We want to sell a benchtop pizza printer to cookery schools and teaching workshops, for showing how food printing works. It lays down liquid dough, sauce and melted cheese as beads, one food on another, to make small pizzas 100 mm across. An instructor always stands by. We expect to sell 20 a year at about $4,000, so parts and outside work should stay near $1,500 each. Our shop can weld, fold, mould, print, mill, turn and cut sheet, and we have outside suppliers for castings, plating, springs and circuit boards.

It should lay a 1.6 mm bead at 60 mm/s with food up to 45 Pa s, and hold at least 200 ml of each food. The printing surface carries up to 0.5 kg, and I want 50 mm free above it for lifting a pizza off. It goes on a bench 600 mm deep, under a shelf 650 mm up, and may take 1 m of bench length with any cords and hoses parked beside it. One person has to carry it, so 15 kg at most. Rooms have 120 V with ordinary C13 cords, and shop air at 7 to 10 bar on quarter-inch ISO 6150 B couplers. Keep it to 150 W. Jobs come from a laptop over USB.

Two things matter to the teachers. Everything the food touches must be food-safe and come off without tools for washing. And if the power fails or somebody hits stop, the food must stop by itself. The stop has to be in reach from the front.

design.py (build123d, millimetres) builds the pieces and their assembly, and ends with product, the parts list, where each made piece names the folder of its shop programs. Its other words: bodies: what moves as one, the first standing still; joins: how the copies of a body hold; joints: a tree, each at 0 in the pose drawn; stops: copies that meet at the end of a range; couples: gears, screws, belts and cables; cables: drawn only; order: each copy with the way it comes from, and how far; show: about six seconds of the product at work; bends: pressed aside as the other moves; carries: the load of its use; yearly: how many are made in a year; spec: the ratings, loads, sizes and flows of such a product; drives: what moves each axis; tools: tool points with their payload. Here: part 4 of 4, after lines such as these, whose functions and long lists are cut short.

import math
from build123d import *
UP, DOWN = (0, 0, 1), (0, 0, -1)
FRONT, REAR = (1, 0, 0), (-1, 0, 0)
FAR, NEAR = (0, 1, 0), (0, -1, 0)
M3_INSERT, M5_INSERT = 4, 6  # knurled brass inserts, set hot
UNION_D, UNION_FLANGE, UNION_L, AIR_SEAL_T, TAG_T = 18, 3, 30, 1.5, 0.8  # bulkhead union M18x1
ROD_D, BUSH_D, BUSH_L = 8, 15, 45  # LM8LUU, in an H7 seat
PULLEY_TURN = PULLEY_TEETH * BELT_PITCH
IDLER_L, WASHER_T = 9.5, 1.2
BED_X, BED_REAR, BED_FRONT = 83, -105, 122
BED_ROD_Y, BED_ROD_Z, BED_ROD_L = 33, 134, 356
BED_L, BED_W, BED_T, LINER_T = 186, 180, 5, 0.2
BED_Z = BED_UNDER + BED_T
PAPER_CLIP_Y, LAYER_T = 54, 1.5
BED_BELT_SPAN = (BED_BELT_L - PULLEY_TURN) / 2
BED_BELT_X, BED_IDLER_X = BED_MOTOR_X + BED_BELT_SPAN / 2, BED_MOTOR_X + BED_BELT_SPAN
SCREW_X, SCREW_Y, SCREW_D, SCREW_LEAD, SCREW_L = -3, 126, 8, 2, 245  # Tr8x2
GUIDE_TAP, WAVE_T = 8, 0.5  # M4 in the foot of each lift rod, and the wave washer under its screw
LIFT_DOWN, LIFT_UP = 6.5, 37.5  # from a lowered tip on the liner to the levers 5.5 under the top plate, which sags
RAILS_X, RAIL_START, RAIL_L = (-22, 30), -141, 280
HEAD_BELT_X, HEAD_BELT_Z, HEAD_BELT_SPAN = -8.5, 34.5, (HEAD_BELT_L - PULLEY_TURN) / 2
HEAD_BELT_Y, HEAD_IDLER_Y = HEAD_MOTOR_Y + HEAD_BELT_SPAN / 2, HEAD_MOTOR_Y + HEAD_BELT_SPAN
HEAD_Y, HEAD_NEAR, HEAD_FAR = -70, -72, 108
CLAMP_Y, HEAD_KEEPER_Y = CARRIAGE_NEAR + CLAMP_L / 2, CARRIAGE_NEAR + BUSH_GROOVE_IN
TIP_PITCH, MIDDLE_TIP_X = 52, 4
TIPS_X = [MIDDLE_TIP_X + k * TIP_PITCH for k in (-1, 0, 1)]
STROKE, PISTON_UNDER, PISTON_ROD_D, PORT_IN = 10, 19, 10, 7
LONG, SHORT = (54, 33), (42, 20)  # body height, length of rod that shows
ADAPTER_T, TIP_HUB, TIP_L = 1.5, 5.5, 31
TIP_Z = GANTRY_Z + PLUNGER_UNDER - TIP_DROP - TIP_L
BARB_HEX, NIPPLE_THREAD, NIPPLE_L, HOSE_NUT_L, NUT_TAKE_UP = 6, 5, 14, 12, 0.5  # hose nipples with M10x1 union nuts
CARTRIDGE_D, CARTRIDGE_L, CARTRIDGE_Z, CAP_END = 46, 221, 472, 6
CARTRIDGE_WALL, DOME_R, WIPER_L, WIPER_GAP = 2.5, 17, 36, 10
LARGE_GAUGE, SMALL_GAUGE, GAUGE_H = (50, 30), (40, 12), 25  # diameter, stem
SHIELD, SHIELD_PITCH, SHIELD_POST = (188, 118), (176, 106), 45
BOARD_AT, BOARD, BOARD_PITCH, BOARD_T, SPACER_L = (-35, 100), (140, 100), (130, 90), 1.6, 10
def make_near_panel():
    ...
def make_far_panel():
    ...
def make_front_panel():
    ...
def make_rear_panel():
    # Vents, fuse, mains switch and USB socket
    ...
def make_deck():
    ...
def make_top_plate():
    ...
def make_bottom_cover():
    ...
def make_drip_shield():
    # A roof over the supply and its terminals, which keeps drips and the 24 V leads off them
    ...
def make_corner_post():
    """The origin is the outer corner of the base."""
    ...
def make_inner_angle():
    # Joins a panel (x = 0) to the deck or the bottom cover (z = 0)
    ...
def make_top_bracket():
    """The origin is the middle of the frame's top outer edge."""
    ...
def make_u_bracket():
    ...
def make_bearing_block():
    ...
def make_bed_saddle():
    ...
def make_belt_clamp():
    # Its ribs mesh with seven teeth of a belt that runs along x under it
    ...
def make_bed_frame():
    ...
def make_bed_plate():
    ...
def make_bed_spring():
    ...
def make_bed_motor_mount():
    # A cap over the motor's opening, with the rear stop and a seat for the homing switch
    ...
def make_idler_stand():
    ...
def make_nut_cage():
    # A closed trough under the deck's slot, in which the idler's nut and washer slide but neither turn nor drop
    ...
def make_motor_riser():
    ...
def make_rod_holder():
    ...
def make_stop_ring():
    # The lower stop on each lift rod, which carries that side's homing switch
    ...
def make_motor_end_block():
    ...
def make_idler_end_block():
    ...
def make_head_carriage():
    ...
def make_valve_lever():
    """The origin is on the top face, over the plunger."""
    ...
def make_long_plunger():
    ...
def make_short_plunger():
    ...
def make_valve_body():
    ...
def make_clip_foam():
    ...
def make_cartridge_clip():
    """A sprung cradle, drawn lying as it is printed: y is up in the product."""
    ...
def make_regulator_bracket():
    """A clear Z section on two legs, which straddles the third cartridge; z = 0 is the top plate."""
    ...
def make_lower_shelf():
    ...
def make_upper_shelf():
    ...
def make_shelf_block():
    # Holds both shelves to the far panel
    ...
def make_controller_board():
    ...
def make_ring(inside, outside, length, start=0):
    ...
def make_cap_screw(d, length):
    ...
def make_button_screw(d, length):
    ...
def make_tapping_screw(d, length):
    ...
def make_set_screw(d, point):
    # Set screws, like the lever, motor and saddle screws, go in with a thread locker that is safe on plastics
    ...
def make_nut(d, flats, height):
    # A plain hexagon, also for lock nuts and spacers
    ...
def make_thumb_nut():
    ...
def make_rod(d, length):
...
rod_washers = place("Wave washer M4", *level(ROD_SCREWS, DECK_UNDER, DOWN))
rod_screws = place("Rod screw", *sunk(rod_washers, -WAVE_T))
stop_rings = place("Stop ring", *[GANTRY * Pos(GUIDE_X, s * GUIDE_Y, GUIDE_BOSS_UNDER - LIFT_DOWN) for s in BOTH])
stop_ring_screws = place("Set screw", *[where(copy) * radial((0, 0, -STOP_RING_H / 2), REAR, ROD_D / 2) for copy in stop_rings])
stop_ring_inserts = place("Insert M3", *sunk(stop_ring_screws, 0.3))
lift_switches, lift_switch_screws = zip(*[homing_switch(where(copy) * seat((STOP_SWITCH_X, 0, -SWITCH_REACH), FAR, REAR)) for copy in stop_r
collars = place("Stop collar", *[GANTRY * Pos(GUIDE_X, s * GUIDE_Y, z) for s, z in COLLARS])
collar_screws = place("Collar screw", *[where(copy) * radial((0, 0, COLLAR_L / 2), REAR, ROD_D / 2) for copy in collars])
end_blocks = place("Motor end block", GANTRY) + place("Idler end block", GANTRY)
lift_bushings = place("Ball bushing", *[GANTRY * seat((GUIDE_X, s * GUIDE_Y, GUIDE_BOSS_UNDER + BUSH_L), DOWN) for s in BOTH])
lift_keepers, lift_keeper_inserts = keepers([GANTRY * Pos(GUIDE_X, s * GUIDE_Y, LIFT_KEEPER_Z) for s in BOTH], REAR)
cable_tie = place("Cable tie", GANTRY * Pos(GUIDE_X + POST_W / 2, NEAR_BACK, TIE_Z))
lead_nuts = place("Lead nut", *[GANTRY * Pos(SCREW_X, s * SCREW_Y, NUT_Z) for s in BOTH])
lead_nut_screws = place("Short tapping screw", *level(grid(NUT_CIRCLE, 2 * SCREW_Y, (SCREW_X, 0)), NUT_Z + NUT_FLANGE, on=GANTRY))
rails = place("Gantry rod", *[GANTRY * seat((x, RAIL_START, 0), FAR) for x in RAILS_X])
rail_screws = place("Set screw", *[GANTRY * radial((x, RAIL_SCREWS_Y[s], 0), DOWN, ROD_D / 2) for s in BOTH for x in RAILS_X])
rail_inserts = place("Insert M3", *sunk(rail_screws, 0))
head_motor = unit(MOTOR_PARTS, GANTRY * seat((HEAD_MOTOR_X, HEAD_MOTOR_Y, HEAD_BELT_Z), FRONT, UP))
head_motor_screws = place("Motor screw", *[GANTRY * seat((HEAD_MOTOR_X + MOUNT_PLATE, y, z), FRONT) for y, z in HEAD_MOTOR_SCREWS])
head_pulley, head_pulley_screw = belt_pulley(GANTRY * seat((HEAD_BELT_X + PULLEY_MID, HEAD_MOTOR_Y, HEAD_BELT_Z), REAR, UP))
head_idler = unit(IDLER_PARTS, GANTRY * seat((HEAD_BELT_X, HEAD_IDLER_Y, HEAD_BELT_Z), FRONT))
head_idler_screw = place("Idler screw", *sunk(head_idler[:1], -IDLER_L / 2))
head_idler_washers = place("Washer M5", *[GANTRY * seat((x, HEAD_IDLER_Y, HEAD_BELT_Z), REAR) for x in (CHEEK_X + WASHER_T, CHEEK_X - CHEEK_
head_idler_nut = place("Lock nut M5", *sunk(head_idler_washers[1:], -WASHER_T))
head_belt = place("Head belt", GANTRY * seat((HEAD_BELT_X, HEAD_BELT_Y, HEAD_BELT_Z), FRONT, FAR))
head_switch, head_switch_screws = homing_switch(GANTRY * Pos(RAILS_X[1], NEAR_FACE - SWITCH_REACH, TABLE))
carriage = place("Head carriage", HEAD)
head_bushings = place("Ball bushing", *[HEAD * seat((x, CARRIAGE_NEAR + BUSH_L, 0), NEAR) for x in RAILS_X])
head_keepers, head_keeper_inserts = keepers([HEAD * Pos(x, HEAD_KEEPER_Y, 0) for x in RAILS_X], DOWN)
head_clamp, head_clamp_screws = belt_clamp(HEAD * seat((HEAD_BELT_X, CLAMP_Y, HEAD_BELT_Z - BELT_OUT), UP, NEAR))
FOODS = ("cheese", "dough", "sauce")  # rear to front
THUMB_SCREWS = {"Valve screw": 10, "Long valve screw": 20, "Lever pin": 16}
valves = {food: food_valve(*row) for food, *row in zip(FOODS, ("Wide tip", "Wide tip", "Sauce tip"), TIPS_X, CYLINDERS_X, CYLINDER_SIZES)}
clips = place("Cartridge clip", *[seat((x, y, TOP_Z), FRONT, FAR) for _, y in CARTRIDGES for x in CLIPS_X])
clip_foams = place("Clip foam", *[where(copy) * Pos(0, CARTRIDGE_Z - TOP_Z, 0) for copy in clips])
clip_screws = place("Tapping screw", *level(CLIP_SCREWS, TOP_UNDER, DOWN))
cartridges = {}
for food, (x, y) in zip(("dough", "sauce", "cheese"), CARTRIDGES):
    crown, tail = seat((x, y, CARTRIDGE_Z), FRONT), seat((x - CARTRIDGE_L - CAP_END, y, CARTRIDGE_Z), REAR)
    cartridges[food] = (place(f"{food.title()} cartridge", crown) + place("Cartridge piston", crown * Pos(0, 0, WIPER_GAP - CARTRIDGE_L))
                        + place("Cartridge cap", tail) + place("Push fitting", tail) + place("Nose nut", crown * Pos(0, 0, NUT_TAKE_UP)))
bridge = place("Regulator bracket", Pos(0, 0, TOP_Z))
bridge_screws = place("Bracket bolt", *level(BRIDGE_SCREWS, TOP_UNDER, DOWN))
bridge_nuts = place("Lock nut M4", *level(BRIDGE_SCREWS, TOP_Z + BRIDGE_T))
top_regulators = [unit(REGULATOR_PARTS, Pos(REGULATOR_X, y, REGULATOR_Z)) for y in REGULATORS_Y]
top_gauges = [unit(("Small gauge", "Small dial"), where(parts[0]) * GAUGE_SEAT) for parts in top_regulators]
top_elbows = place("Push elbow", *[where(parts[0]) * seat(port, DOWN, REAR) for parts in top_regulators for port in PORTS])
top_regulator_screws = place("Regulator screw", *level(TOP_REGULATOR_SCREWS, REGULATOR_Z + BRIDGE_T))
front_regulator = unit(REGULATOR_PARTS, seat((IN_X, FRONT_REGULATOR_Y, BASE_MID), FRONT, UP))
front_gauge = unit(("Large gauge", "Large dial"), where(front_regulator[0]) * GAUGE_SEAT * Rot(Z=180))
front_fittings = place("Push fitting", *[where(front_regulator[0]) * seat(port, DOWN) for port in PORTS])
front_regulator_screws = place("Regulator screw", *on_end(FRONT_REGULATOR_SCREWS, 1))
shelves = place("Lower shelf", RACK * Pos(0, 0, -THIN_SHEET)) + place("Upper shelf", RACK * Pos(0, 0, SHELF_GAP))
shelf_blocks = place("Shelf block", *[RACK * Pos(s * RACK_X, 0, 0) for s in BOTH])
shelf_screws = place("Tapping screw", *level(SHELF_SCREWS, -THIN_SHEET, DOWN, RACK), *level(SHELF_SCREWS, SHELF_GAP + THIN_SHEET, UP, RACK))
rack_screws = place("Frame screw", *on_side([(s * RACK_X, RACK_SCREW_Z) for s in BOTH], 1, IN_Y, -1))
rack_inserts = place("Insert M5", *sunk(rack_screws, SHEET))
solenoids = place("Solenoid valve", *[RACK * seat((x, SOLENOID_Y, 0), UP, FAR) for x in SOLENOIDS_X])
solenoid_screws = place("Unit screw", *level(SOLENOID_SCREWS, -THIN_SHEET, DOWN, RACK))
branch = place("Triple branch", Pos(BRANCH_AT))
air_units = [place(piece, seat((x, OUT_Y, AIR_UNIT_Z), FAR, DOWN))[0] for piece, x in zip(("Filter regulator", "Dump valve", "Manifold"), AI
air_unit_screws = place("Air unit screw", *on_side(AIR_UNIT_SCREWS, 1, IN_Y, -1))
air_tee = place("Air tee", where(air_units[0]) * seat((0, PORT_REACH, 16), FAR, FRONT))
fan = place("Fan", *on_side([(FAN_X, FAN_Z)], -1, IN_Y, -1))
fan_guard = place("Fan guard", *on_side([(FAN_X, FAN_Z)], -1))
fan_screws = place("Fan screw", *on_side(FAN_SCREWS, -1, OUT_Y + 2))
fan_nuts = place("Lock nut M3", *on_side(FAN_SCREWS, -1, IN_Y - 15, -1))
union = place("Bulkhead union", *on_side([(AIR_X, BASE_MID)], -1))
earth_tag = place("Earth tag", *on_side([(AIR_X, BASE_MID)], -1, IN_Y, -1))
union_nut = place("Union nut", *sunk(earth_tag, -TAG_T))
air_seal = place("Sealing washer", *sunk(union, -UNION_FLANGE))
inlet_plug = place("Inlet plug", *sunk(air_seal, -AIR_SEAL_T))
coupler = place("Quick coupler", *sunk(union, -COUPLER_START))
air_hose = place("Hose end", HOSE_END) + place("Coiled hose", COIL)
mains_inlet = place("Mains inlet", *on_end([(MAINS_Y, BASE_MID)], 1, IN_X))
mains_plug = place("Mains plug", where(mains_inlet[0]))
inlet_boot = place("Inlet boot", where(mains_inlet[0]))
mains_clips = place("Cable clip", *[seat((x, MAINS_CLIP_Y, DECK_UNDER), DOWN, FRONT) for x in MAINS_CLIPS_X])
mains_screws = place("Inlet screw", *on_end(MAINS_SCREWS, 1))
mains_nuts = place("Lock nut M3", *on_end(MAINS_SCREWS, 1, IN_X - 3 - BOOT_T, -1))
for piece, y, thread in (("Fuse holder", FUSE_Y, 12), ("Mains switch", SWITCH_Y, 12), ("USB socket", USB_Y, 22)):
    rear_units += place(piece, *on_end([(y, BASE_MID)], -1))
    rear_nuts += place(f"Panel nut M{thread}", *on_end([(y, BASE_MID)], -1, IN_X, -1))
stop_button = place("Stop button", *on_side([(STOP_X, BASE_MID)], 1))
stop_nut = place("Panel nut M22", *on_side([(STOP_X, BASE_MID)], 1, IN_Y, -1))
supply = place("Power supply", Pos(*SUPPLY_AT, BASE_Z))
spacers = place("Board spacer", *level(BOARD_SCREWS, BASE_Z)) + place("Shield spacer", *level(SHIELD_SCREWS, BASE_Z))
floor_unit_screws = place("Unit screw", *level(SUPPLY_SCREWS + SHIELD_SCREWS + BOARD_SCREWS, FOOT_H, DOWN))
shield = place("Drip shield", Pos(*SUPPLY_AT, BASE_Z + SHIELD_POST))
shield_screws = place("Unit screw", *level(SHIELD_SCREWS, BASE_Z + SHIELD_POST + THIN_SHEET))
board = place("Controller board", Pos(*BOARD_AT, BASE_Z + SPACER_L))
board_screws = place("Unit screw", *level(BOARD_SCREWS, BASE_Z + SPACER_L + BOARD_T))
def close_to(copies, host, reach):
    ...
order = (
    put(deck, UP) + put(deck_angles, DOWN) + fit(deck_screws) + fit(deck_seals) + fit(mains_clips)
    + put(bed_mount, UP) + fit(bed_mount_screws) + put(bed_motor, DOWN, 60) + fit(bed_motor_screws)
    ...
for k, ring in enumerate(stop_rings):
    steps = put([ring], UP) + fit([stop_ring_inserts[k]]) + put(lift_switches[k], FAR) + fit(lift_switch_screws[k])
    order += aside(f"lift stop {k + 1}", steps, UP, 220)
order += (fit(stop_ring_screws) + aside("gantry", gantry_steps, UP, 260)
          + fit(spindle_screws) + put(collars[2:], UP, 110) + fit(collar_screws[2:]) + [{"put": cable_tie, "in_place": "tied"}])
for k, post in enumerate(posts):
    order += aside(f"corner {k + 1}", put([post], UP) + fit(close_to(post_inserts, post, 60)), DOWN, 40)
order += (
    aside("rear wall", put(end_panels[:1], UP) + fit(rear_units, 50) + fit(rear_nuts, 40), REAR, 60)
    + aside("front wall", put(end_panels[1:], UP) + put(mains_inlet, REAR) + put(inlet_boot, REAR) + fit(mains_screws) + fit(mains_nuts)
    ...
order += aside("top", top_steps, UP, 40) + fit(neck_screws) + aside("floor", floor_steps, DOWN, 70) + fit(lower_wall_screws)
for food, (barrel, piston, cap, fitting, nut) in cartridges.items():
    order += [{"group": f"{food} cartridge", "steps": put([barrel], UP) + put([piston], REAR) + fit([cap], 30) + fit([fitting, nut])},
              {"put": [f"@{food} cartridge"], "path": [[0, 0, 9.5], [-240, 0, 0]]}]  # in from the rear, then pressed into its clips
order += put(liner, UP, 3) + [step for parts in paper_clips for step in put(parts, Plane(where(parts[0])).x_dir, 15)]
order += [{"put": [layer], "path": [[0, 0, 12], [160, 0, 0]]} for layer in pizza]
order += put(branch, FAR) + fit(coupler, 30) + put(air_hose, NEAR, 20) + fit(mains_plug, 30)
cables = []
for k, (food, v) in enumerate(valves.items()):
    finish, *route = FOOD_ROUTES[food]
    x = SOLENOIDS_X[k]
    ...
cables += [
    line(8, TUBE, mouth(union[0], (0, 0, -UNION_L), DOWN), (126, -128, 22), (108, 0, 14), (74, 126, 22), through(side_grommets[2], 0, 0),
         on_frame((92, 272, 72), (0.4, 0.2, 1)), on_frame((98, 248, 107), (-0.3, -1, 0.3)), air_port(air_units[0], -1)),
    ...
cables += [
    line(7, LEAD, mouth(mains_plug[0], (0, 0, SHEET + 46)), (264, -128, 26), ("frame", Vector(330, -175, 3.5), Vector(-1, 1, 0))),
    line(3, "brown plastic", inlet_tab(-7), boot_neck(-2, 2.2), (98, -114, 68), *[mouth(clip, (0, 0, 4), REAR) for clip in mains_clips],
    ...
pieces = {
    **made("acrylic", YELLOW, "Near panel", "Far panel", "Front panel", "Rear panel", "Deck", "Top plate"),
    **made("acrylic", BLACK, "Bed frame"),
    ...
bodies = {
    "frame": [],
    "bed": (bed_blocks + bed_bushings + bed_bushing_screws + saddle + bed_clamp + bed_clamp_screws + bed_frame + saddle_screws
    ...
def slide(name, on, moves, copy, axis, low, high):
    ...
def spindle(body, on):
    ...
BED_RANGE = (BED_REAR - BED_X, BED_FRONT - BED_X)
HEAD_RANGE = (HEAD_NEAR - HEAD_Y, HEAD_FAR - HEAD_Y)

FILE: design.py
WIPER_RANGE = (-WIPER_GAP, CARTRIDGE_L - CARTRIDGE_WALL - WIPER_GAP - WIPER_L)
joints = [
    slide("bed", "frame", "bed", bed_bushings[0], FRONT, *BED_RANGE),
    slide("lift", "frame", "gantry", lift_bushings[0], UP, -LIFT_DOWN, LIFT_UP),
    slide("head", "gantry", "head", head_bushings[0], FAR, *HEAD_RANGE),
    *[slide(f"{food} valve", "head", f"{food} plunger", v["piston"][0], UP, -STROKE, 0) for food, v in valves.items()],
    *[{**slide(f"{food} piston", "frame", f"{food} piston", parts[1], FRONT, *WIPER_RANGE), "holds_by": "load"} for food, parts in cartridges.items()],
    *[spindle(body, "frame") for body in ("bed rotor", "bed idler", "near screw", "far screw")],
    *[spindle(body, "gantry") for body in ("head rotor", "head idler")],
]
stops = [{"joint": joint, "at": at, "between": pair} for joint, at, pair in (
    ("bed", BED_RANGE[0], bed_blocks[1:] + bed_mount), ("bed", BED_RANGE[1], saddle + u_brackets[1:]),
    *[("lift", at, list(pair)) for at, ends in ((-LIFT_DOWN, stop_rings), (LIFT_UP, collars[2:])) for pair in zip(end_blocks, ends)],
    ("head", HEAD_RANGE[0], carriage + end_blocks[:1]), ("head", HEAD_RANGE[1], carriage + end_blocks[1:]),
    *[(f"{food} valve", at, v["piston"] + v["cylinder"]) for food, v in valves.items() for at in (-STROKE, 0)],
    *[(f"{food} piston", at, [parts[1], end]) for food, parts in cartridges.items() for at, end in zip(WIPER_RANGE, (parts[2], parts[0]))])]
couples = [
    {"follows": "bed rotor", "drive": "bed", "ratio": -360 / PULLEY_TURN, "between": bed_pulley + bed_clamp, "belt": bed_belt[0]},
    {"follows": "bed idler", "drive": "bed rotor", "between": bed_idler[1:] + bed_pulley, "belt": bed_belt[0]},
    {"follows": "head rotor", "drive": "head", "ratio": 360 / PULLEY_TURN, "between": head_pulley + head_clamp, "belt": head_belt[0]},
    {"follows": "head idler", "drive": "head rotor", "between": head_idler[1:] + head_pulley, "belt": head_belt[0]},
    *[{"follows": name, "drive": "lift", "ratio": -360 / SCREW_LEAD, "between": [lead_screws[k], lead_nuts[k]], "unit": True}
      for k, name in enumerate(("near screw", "far screw"))],
]
# Steppers at 0.75 A, half their rating: 0.11 N m running, 0.2 holding; the two lead screws work at 30 % and hold the gantry without power.
# Cylinders at the filter regulator's 6 bar: 140 N opening, 188 N closing; a solenoid without power holds its food valve shut.
drives = [
    {"joint": "bed", "by": bed_motor[1::2], "rated": 17, "peak": 30, "speed": 100},
    {"joint": "head", "by": head_motor[1::2], "rated": 17, "peak": 30, "speed": 100},
    {"joint": "lift", "by": lift_motors[0][1::2], "rated": 200, "peak": 375, "speed": 8},
    *[{"joint": f"{food} valve", "by": v["cylinder"] + v["piston"], "rated": 140, "peak": 188, "speed": 200} for food, v in valves.items()],
]

joins = [[*pair, "press"] for pair in (
    *zip(lift_keeper_inserts, end_blocks), *zip(head_keeper_inserts, carriage * 2), air_tee + air_units[:1],
    *[(insert, host) for host in posts + top_brackets + shelf_blocks + u_brackets
      for insert in close_to(post_inserts + top_inserts + rack_inserts + u_inserts, host, 65)],
    *zip(rail_inserts, end_blocks[:1] * 2 + end_blocks[1:] * 2), *zip(stop_ring_inserts, stop_rings), tension_insert + idler_stand,
    *[(insert, carriage[0]) for v in valves.values() for insert in v["inserts"] + v["body insert"]],
    *[(part, parts[1]) for parts in (front_regulator, *top_regulators) for part in parts[2:]], front_gauge, *top_gauges,
    coupler + inlet_plug, mains_plug + mains_inlet, *[v["tip"] + v["adapter"] for v in valves.values()])]
joins += [[parts[0], clip, "snap"] for k, parts in enumerate(cartridges.values()) for clip in clips[2 * k:2 * k + 2]]
joins += [[cable_tie[0], end_blocks[0], "tie"]]
joins += [[*pair, "glue"] for pair in (*zip(feet, bottom_cover * 4), *zip(clip_foams, clips), *zip(mains_clips, deck * 2))]  # self-adhesive
joins += [[parts[0], bed_plate[0], "clamp"] for parts in paper_clips]
joins += [[upper, lower, "rests"] for upper, lower in zip(liner + pizza, bed_plate + liner + pizza)]

BORDER = ((32, -50), (48, 0), (32, 50))  # on the bed
show = []

for layer, food in enumerate(("dough", "sauce", "cheese"), 1):
    height = round(BED_Z + LINER_T + layer * LAYER_T - TIP_Z + STROKE, 1)
    path = [{"bed": TIPS_X[FOODS.index(food)] - x - BED_X, "head": y - HEAD_Y} for x, y in (BORDER if layer % 2 else BORDER[::-1])]
    show += [{"move": {**path[0], "lift": height}, "seconds": 1.2}, {"move": {f"{food} valve": -STROKE}, "seconds": 0.15}]
    show += [{"move": corner, "seconds": 0.9, "steady": True} for corner in path[1:]]
    show += [{"move": {f"{food} valve": 0}, "seconds": 0.15}]
show += [{"move": {"lift": 19, "bed": 0, "head": 0}, "seconds": 2.7}]

if __name__ == "__main__":
    def copies(piece, shape):
        return [spot * shape for spot in PLACES[piece]]

    assembly = Compound(children=[
        *copies("Near panel", make_near_panel()),  # Near panel
        *copies("Far panel", make_far_panel()),  # Far panel
        *copies("Front panel", make_front_panel()),  # Front panel
        *copies("Rear panel", make_rear_panel()),  # Rear panel
        *copies("Deck", make_deck()),  # Deck
        *copies("Top plate", make_top_plate()),  # Top plate
        *copies("Bottom cover", make_bottom_cover()),  # Bottom cover
        *copies("Drip shield", make_drip_shield()),  # Drip shield
        *copies("Corner post", make_corner_post()),  # Corner post
        *copies("Inner angle", make_inner_angle()),  # Inner angle
        *copies("Top bracket", make_top_bracket()),  # Top bracket
        *copies("U bracket", make_u_bracket()),  # U bracket
        *copies("Bearing block", make_bearing_block()),  # Bearing block
        *copies("Bed saddle", make_bed_saddle()),  # Bed saddle
        *copies("Belt clamp", make_belt_clamp()),  # Belt clamp
        *copies("Bed frame", make_bed_frame()),  # Bed frame
        *copies("Bed plate", make_bed_plate()),  # Bed plate
        *copies("Bed spring", make_bed_spring()),  # Bed spring
        *copies("Bed motor mount", make_bed_motor_mount()),  # Bed motor mount
        *copies("Idler stand", make_idler_stand()),  # Idler stand
        *copies("Nut cage", make_nut_cage()),  # Nut cage
        *copies("Motor riser", make_motor_riser()),  # Motor riser
        *copies("Rod holder", make_rod_holder()),  # Rod holder
        *copies("Stop ring", make_stop_ring()),  # Stop ring
        *copies("Motor end block", make_motor_end_block()),  # Motor end block
        *copies("Idler end block", make_idler_end_block()),  # Idler end block
        *copies("Head carriage", make_head_carriage()),  # Head carriage
        *copies("Valve lever", make_valve_lever()),  # Valve lever
        *copies("Long plunger", make_long_plunger()),  # Long plunger
        *copies("Short plunger", make_short_plunger()),  # Short plunger
        *copies("Valve body", make_valve_body()),  # Valve body
        *copies("Cartridge clip", make_cartridge_clip()),  # Cartridge clip
        *copies("Regulator bracket", make_regulator_bracket()),  # Regulator bracket
        *copies("Lower shelf", make_lower_shelf()),  # Lower shelf
        *copies("Upper shelf", make_upper_shelf()),  # Upper shelf
        *copies("Shelf block", make_shelf_block()),  # Shelf block
        *copies("Controller board", make_controller_board()),  # Controller board
        *copies("Motor front bell", make_motor_front_bell()),  # Motor front bell
        *copies("Motor stator", make_motor_stator()),  # Motor stator
        *copies("Motor rear bell", make_motor_rear_bell()),  # Motor rear bell
        *copies("Motor rotor", make_motor_rotor()),  # Motor rotor
        *copies("Pulley", make_pulley()),  # Pulley
        *copies("Idler race", make_idler_race()),  # Idler race
        *copies("Idler wheel", make_idler_wheel()),  # Idler wheel
        *copies("Ball bushing", make_ball_bushing()),  # Ball bushing
        *copies("Coupling", make_coupling()),  # Coupling
        *copies("Lead screw", make_lead_screw()),  # Lead screw
        *copies("Lead nut", make_lead_nut()),  # Lead nut
        *copies("Switch body", make_switch_body()),  # Switch body
        *copies("Switch lever", make_switch_lever()),  # Switch lever
        *copies("Push fitting", make_push_fitting()),  # Push fitting
        *copies("Push elbow", make_push_elbow()),  # Push elbow
        *copies("Hose barb", make_hose_barb()),  # Hose barb
        *copies("Hose nut", make_hose_nut()),  # Hose nut
        *copies("Nose nut", make_nose_nut()),  # Nose nut
        *copies("Luer adapter", make_luer_adapter()),  # Luer adapter
        *copies("Cartridge piston", make_cartridge_piston()),  # Cartridge piston
        *copies("Cartridge cap", make_cartridge_cap()),  # Cartridge cap
        *copies("Regulator body", make_regulator_body()),  # Regulator body
        *copies("Regulator bonnet", make_regulator_bonnet()),  # Regulator bonnet
        *copies("Regulator lock ring", make_regulator_lock_ring()),  # Regulator lock ring
        *copies("Regulator knob", make_regulator_knob()),  # Regulator knob
        *copies("Solenoid valve", make_solenoid_valve()),  # Solenoid valve
        *copies("Triple branch", make_triple_branch()),  # Triple branch
        *copies("Air tee", make_air_tee()),  # Air tee
        *copies("Dump valve", make_dump_valve()),  # Dump valve
        *copies("Manifold", make_manifold()),  # Manifold
        *copies("Filter regulator", make_filter_regulator()),  # Filter regulator
        *copies("Bulkhead union", make_bulkhead_union()),  # Bulkhead union
        *copies("Union nut", make_nut(UNION_D, 24, 4)),  # Union nut
        *copies("Earth tag", make_earth_tag()),  # Earth tag
        *copies("Sealing washer", make_ring(13.5, 17, AIR_SEAL_T)),  # Sealing washer
        *copies("Inlet plug", make_inlet_plug()),  # Inlet plug
        *copies("Quick coupler", make_quick_coupler()),  # Quick coupler
        *copies("Hose end", make_hose_end()),  # Hose end
        *copies("Coiled hose", make_coiled_hose()),  # Coiled hose
        *copies("Power supply", make_power_supply()),  # Power supply
        *copies("Fan", make_fan()),  # Fan
        *copies("Fan guard", make_fan_guard()),  # Fan guard
        *copies("Mains inlet", make_mains_inlet()),  # Mains inlet
        *copies("Inlet boot", make_inlet_boot()),  # Inlet boot
        *copies("Cable clip", make_cable_clip()),  # Cable clip
        *copies("Mains plug", make_mains_plug()),  # Mains plug
        *copies("Fuse holder", make_fuse_holder()),  # Fuse holder
        *copies("Mains switch", make_mains_switch()),  # Mains switch
        *copies("USB socket", make_usb_socket()),  # USB socket
        *copies("Stop button", make_stop_button()),  # Stop button
        *copies("Liner", make_liner()),  # Liner
        *copies("Binder clip", make_binder_clip()),  # Binder clip
        *copies("Clip handle", make_clip_handle()),  # Clip handle
        *copies("Foot", make_foot()),  # Foot
        *copies("Grommet", make_grommet()),  # Grommet
        *copies("Near deck seal", make_deck_seal(4)),  # Near deck seal
        *copies("Far deck seal", make_deck_seal(3)),  # Far deck seal
        *copies("Set screw", make_set_screw(3, 0.4)),  # Set screw
        *copies("Keeper screw", make_set_screw(3, 1.3)),  # Keeper screw
        *copies("Collar screw", make_set_screw(4, 0.6)),  # Collar screw
        *copies("Clip foam", make_clip_foam()),  # Clip foam
        *copies("Cable tie", make_cable_tie()),  # Cable tie
        *copies("Thumb nut", make_thumb_nut()),  # Thumb nut
        *copies("Bed belt", make_belt(BED_BELT_SPAN, BED_X - BED_BELT_X)),  # Bed belt
        *copies("Head belt", make_belt(HEAD_BELT_SPAN, HEAD_Y + CLAMP_Y - HEAD_BELT_Y)),  # Head belt
        *copies("Bed rod", make_rod(ROD_D, BED_ROD_L)),  # Bed rod
        *copies("Lift rod", make_lift_rod()),  # Lift rod
        *copies("Gantry rod", make_rod(ROD_D, RAIL_L)),  # Gantry rod
        *copies("Stop collar", make_collar()),  # Stop collar
        *copies("Long cylinder", make_cylinder(LONG)),  # Long cylinder
        *copies("Long piston rod", make_piston_rod(LONG)),  # Long piston rod
        *copies("Short cylinder", make_cylinder(SHORT)),  # Short cylinder
        *copies("Short piston rod", make_piston_rod(SHORT)),  # Short piston rod
        *copies("Plunger ring", make_o_ring()),  # Plunger ring
        *copies("Wide tip", make_tip()),  # Wide tip
        *copies("Sauce tip", make_tip()),  # Sauce tip
        *copies("Dough cartridge", make_cartridge()),  # Dough cartridge
        *copies("Sauce cartridge", make_cartridge()),  # Sauce cartridge
        *copies("Cheese cartridge", make_cartridge()),  # Cheese cartridge
        *copies("Large gauge", make_gauge_case(LARGE_GAUGE)),  # Large gauge
        *copies("Large dial", make_gauge_dial(LARGE_GAUGE)),  # Large dial
        *copies("Small gauge", make_gauge_case(SMALL_GAUGE)),  # Small gauge
        *copies("Small dial", make_gauge_dial(SMALL_GAUGE)),  # Small dial
        *copies("Dough", make_pizza_layer(1, LAYER_T)),  # Dough
        *copies("Sauce", make_pizza_layer(0.88, LAYER_T)),  # Sauce
        *copies("Cheese", make_pizza_layer(0.74, LAYER_T)),  # Cheese
        *copies("Frame screw", make_button_screw(5, 12)),  # Frame screw
        *copies("Idler screw", make_button_screw(5, 30)),  # Idler screw
        *copies("Regulator screw", make_button_screw(4, 12)),  # Regulator screw
        *copies("Rod screw", make_button_screw(4, 12)),  # Rod screw
        *copies("Bracket bolt", make_button_screw(4, 20)),  # Bracket bolt
        *copies("Motor screw", make_button_screw(3, 8)),  # Motor screw
        *copies("Unit screw", make_button_screw(3, 6)),  # Unit screw
        *copies("Inlet screw", make_button_screw(3, 16)),  # Inlet screw
        *copies("Fan screw", make_button_screw(3, 30)),  # Fan screw
        *copies("Levelling screw", make_button_screw(3, 25)),  # Levelling screw
        *copies("Tension screw", make_button_screw(3, 25)),  # Tension screw
        *copies("Air unit screw", make_button_screw(3, 10)),  # Air unit screw
        *copies("Riser screw", make_cap_screw(3, 35)),  # Riser screw
        *copies("Valve screw", make_thumb_screw(THUMB_SCREWS["Valve screw"])),  # Valve screw
        *copies("Long valve screw", make_thumb_screw(THUMB_SCREWS["Long valve screw"])),  # Long valve screw
        *copies("Saddle screw", make_cap_screw(4, 30)),  # Saddle screw
        *copies("Idler bolt", make_cap_screw(5, 50)),  # Idler bolt
        *copies("Lever screw", make_cap_screw(5, 16)),  # Lever screw
        *copies("Long cylinder screw", make_cap_screw(5, 55)),  # Long cylinder screw
        *copies("Short cylinder screw", make_cap_screw(5, 45)),  # Short cylinder screw
        *copies("Tapping screw", make_tapping_screw(2.9, 13)),  # Tapping screw
        *copies("Short tapping screw", make_tapping_screw(2.9, 9.5)),  # Short tapping screw
        *copies("Bracket screw", make_tapping_screw(3.9, 16)),  # Bracket screw
        *copies("Cage screw", make_tapping_screw(3.9, 19)),  # Cage screw
        *copies("Switch screw", make_tapping_screw(2.2, 13)),  # Switch screw
        *copies("Insert M5", make_ring(5, M5_INSERT, 7, -7)),  # Insert M5
        *copies("Insert M3", make_ring(3, M3_INSERT, 4, -4)),  # Insert M3
        *copies("Lock nut M3", make_nut(3, 5.5, 4)),  # Lock nut M3
        *copies("Lock nut M4", make_nut(4, 7, 5)),  # Lock nut M4
        *copies("Lock nut M5", make_nut(5, 8, 6.2)),  # Lock nut M5
        *copies("Washer M5", make_ring(5.3, 15, WASHER_T)),  # Washer M5
        *copies("Wave washer M4", make_ring(4.3, 9, WAVE_T)),  # Wave washer M4
        *copies("Lever pin", make_thumb_screw(THUMB_SCREWS["Lever pin"])),  # Lever pin
        *copies("Board spacer", make_nut(3, 5.5, SPACER_L)),  # Board spacer
        *copies("Shield spacer", make_nut(3, 5.5, SHIELD_POST)),  # Shield spacer
        *copies("Panel nut M12", make_nut(12, 15, 4)),  # Panel nut M12
        *copies("Panel nut M22", make_nut(22, 27, 4)),  # Panel nut M22
    ])

product = {
    "name": "Benchtop pizza printer",
    "yearly": 20,
    "pieces": pieces,
    "bodies": bodies,
    "joins": joins,
    "joints": joints,
    "stops": stops,
    "couples": couples,
    "drives": drives,
    "bends": [[bed_switch[1], bed_blocks[1]], [head_switch[1], carriage[0]], *[[switch[1], end] for switch, end in zip(lift_switches, end_blocks)]],
    "tools": [{"on": bed_plate[0], "at": [BED_X, 0, BED_Z], "payload_kg": 0.5},
              {"on": valves["dough"]["tip"][0], "at": [MIDDLE_TIP_X, HEAD_Y, TIP_Z], "payload_kg": 0.05}],
    "carries": [{"on": bed_plate, "newtons": 5}],
    "cables": cables,
    "order": order,
    "show": show,
    "spec": {
        "grams": 11600,
        "volts": 120,
        "watts": 150,
        "loads": [{"in": v["body"][0], "bar": 6} for v in valves.values()],  # the leak test
        # At 4 bar a 1.6 mm bead runs at 60 mm/s up to about 45 Pa s: liquid dough, sauce and melted cheese, but no kneaded dough
        "flows": [{"of": f"liquid {food}", "bar": 4, "in": list((where(v["barb"][0]) * Pos(0, 0, BARB_HEX + NIPPLE_L - 2)).position),
                   "out": list((where(v["tip"][0]) * Pos(0, 0, 2 - TIP_L)).position),
                   "open": {f"{food} valve": -STROKE}, "shut": {f"{food} valve": 0}, "bore": 1.5} for food, v in valves.items()],
    },
}
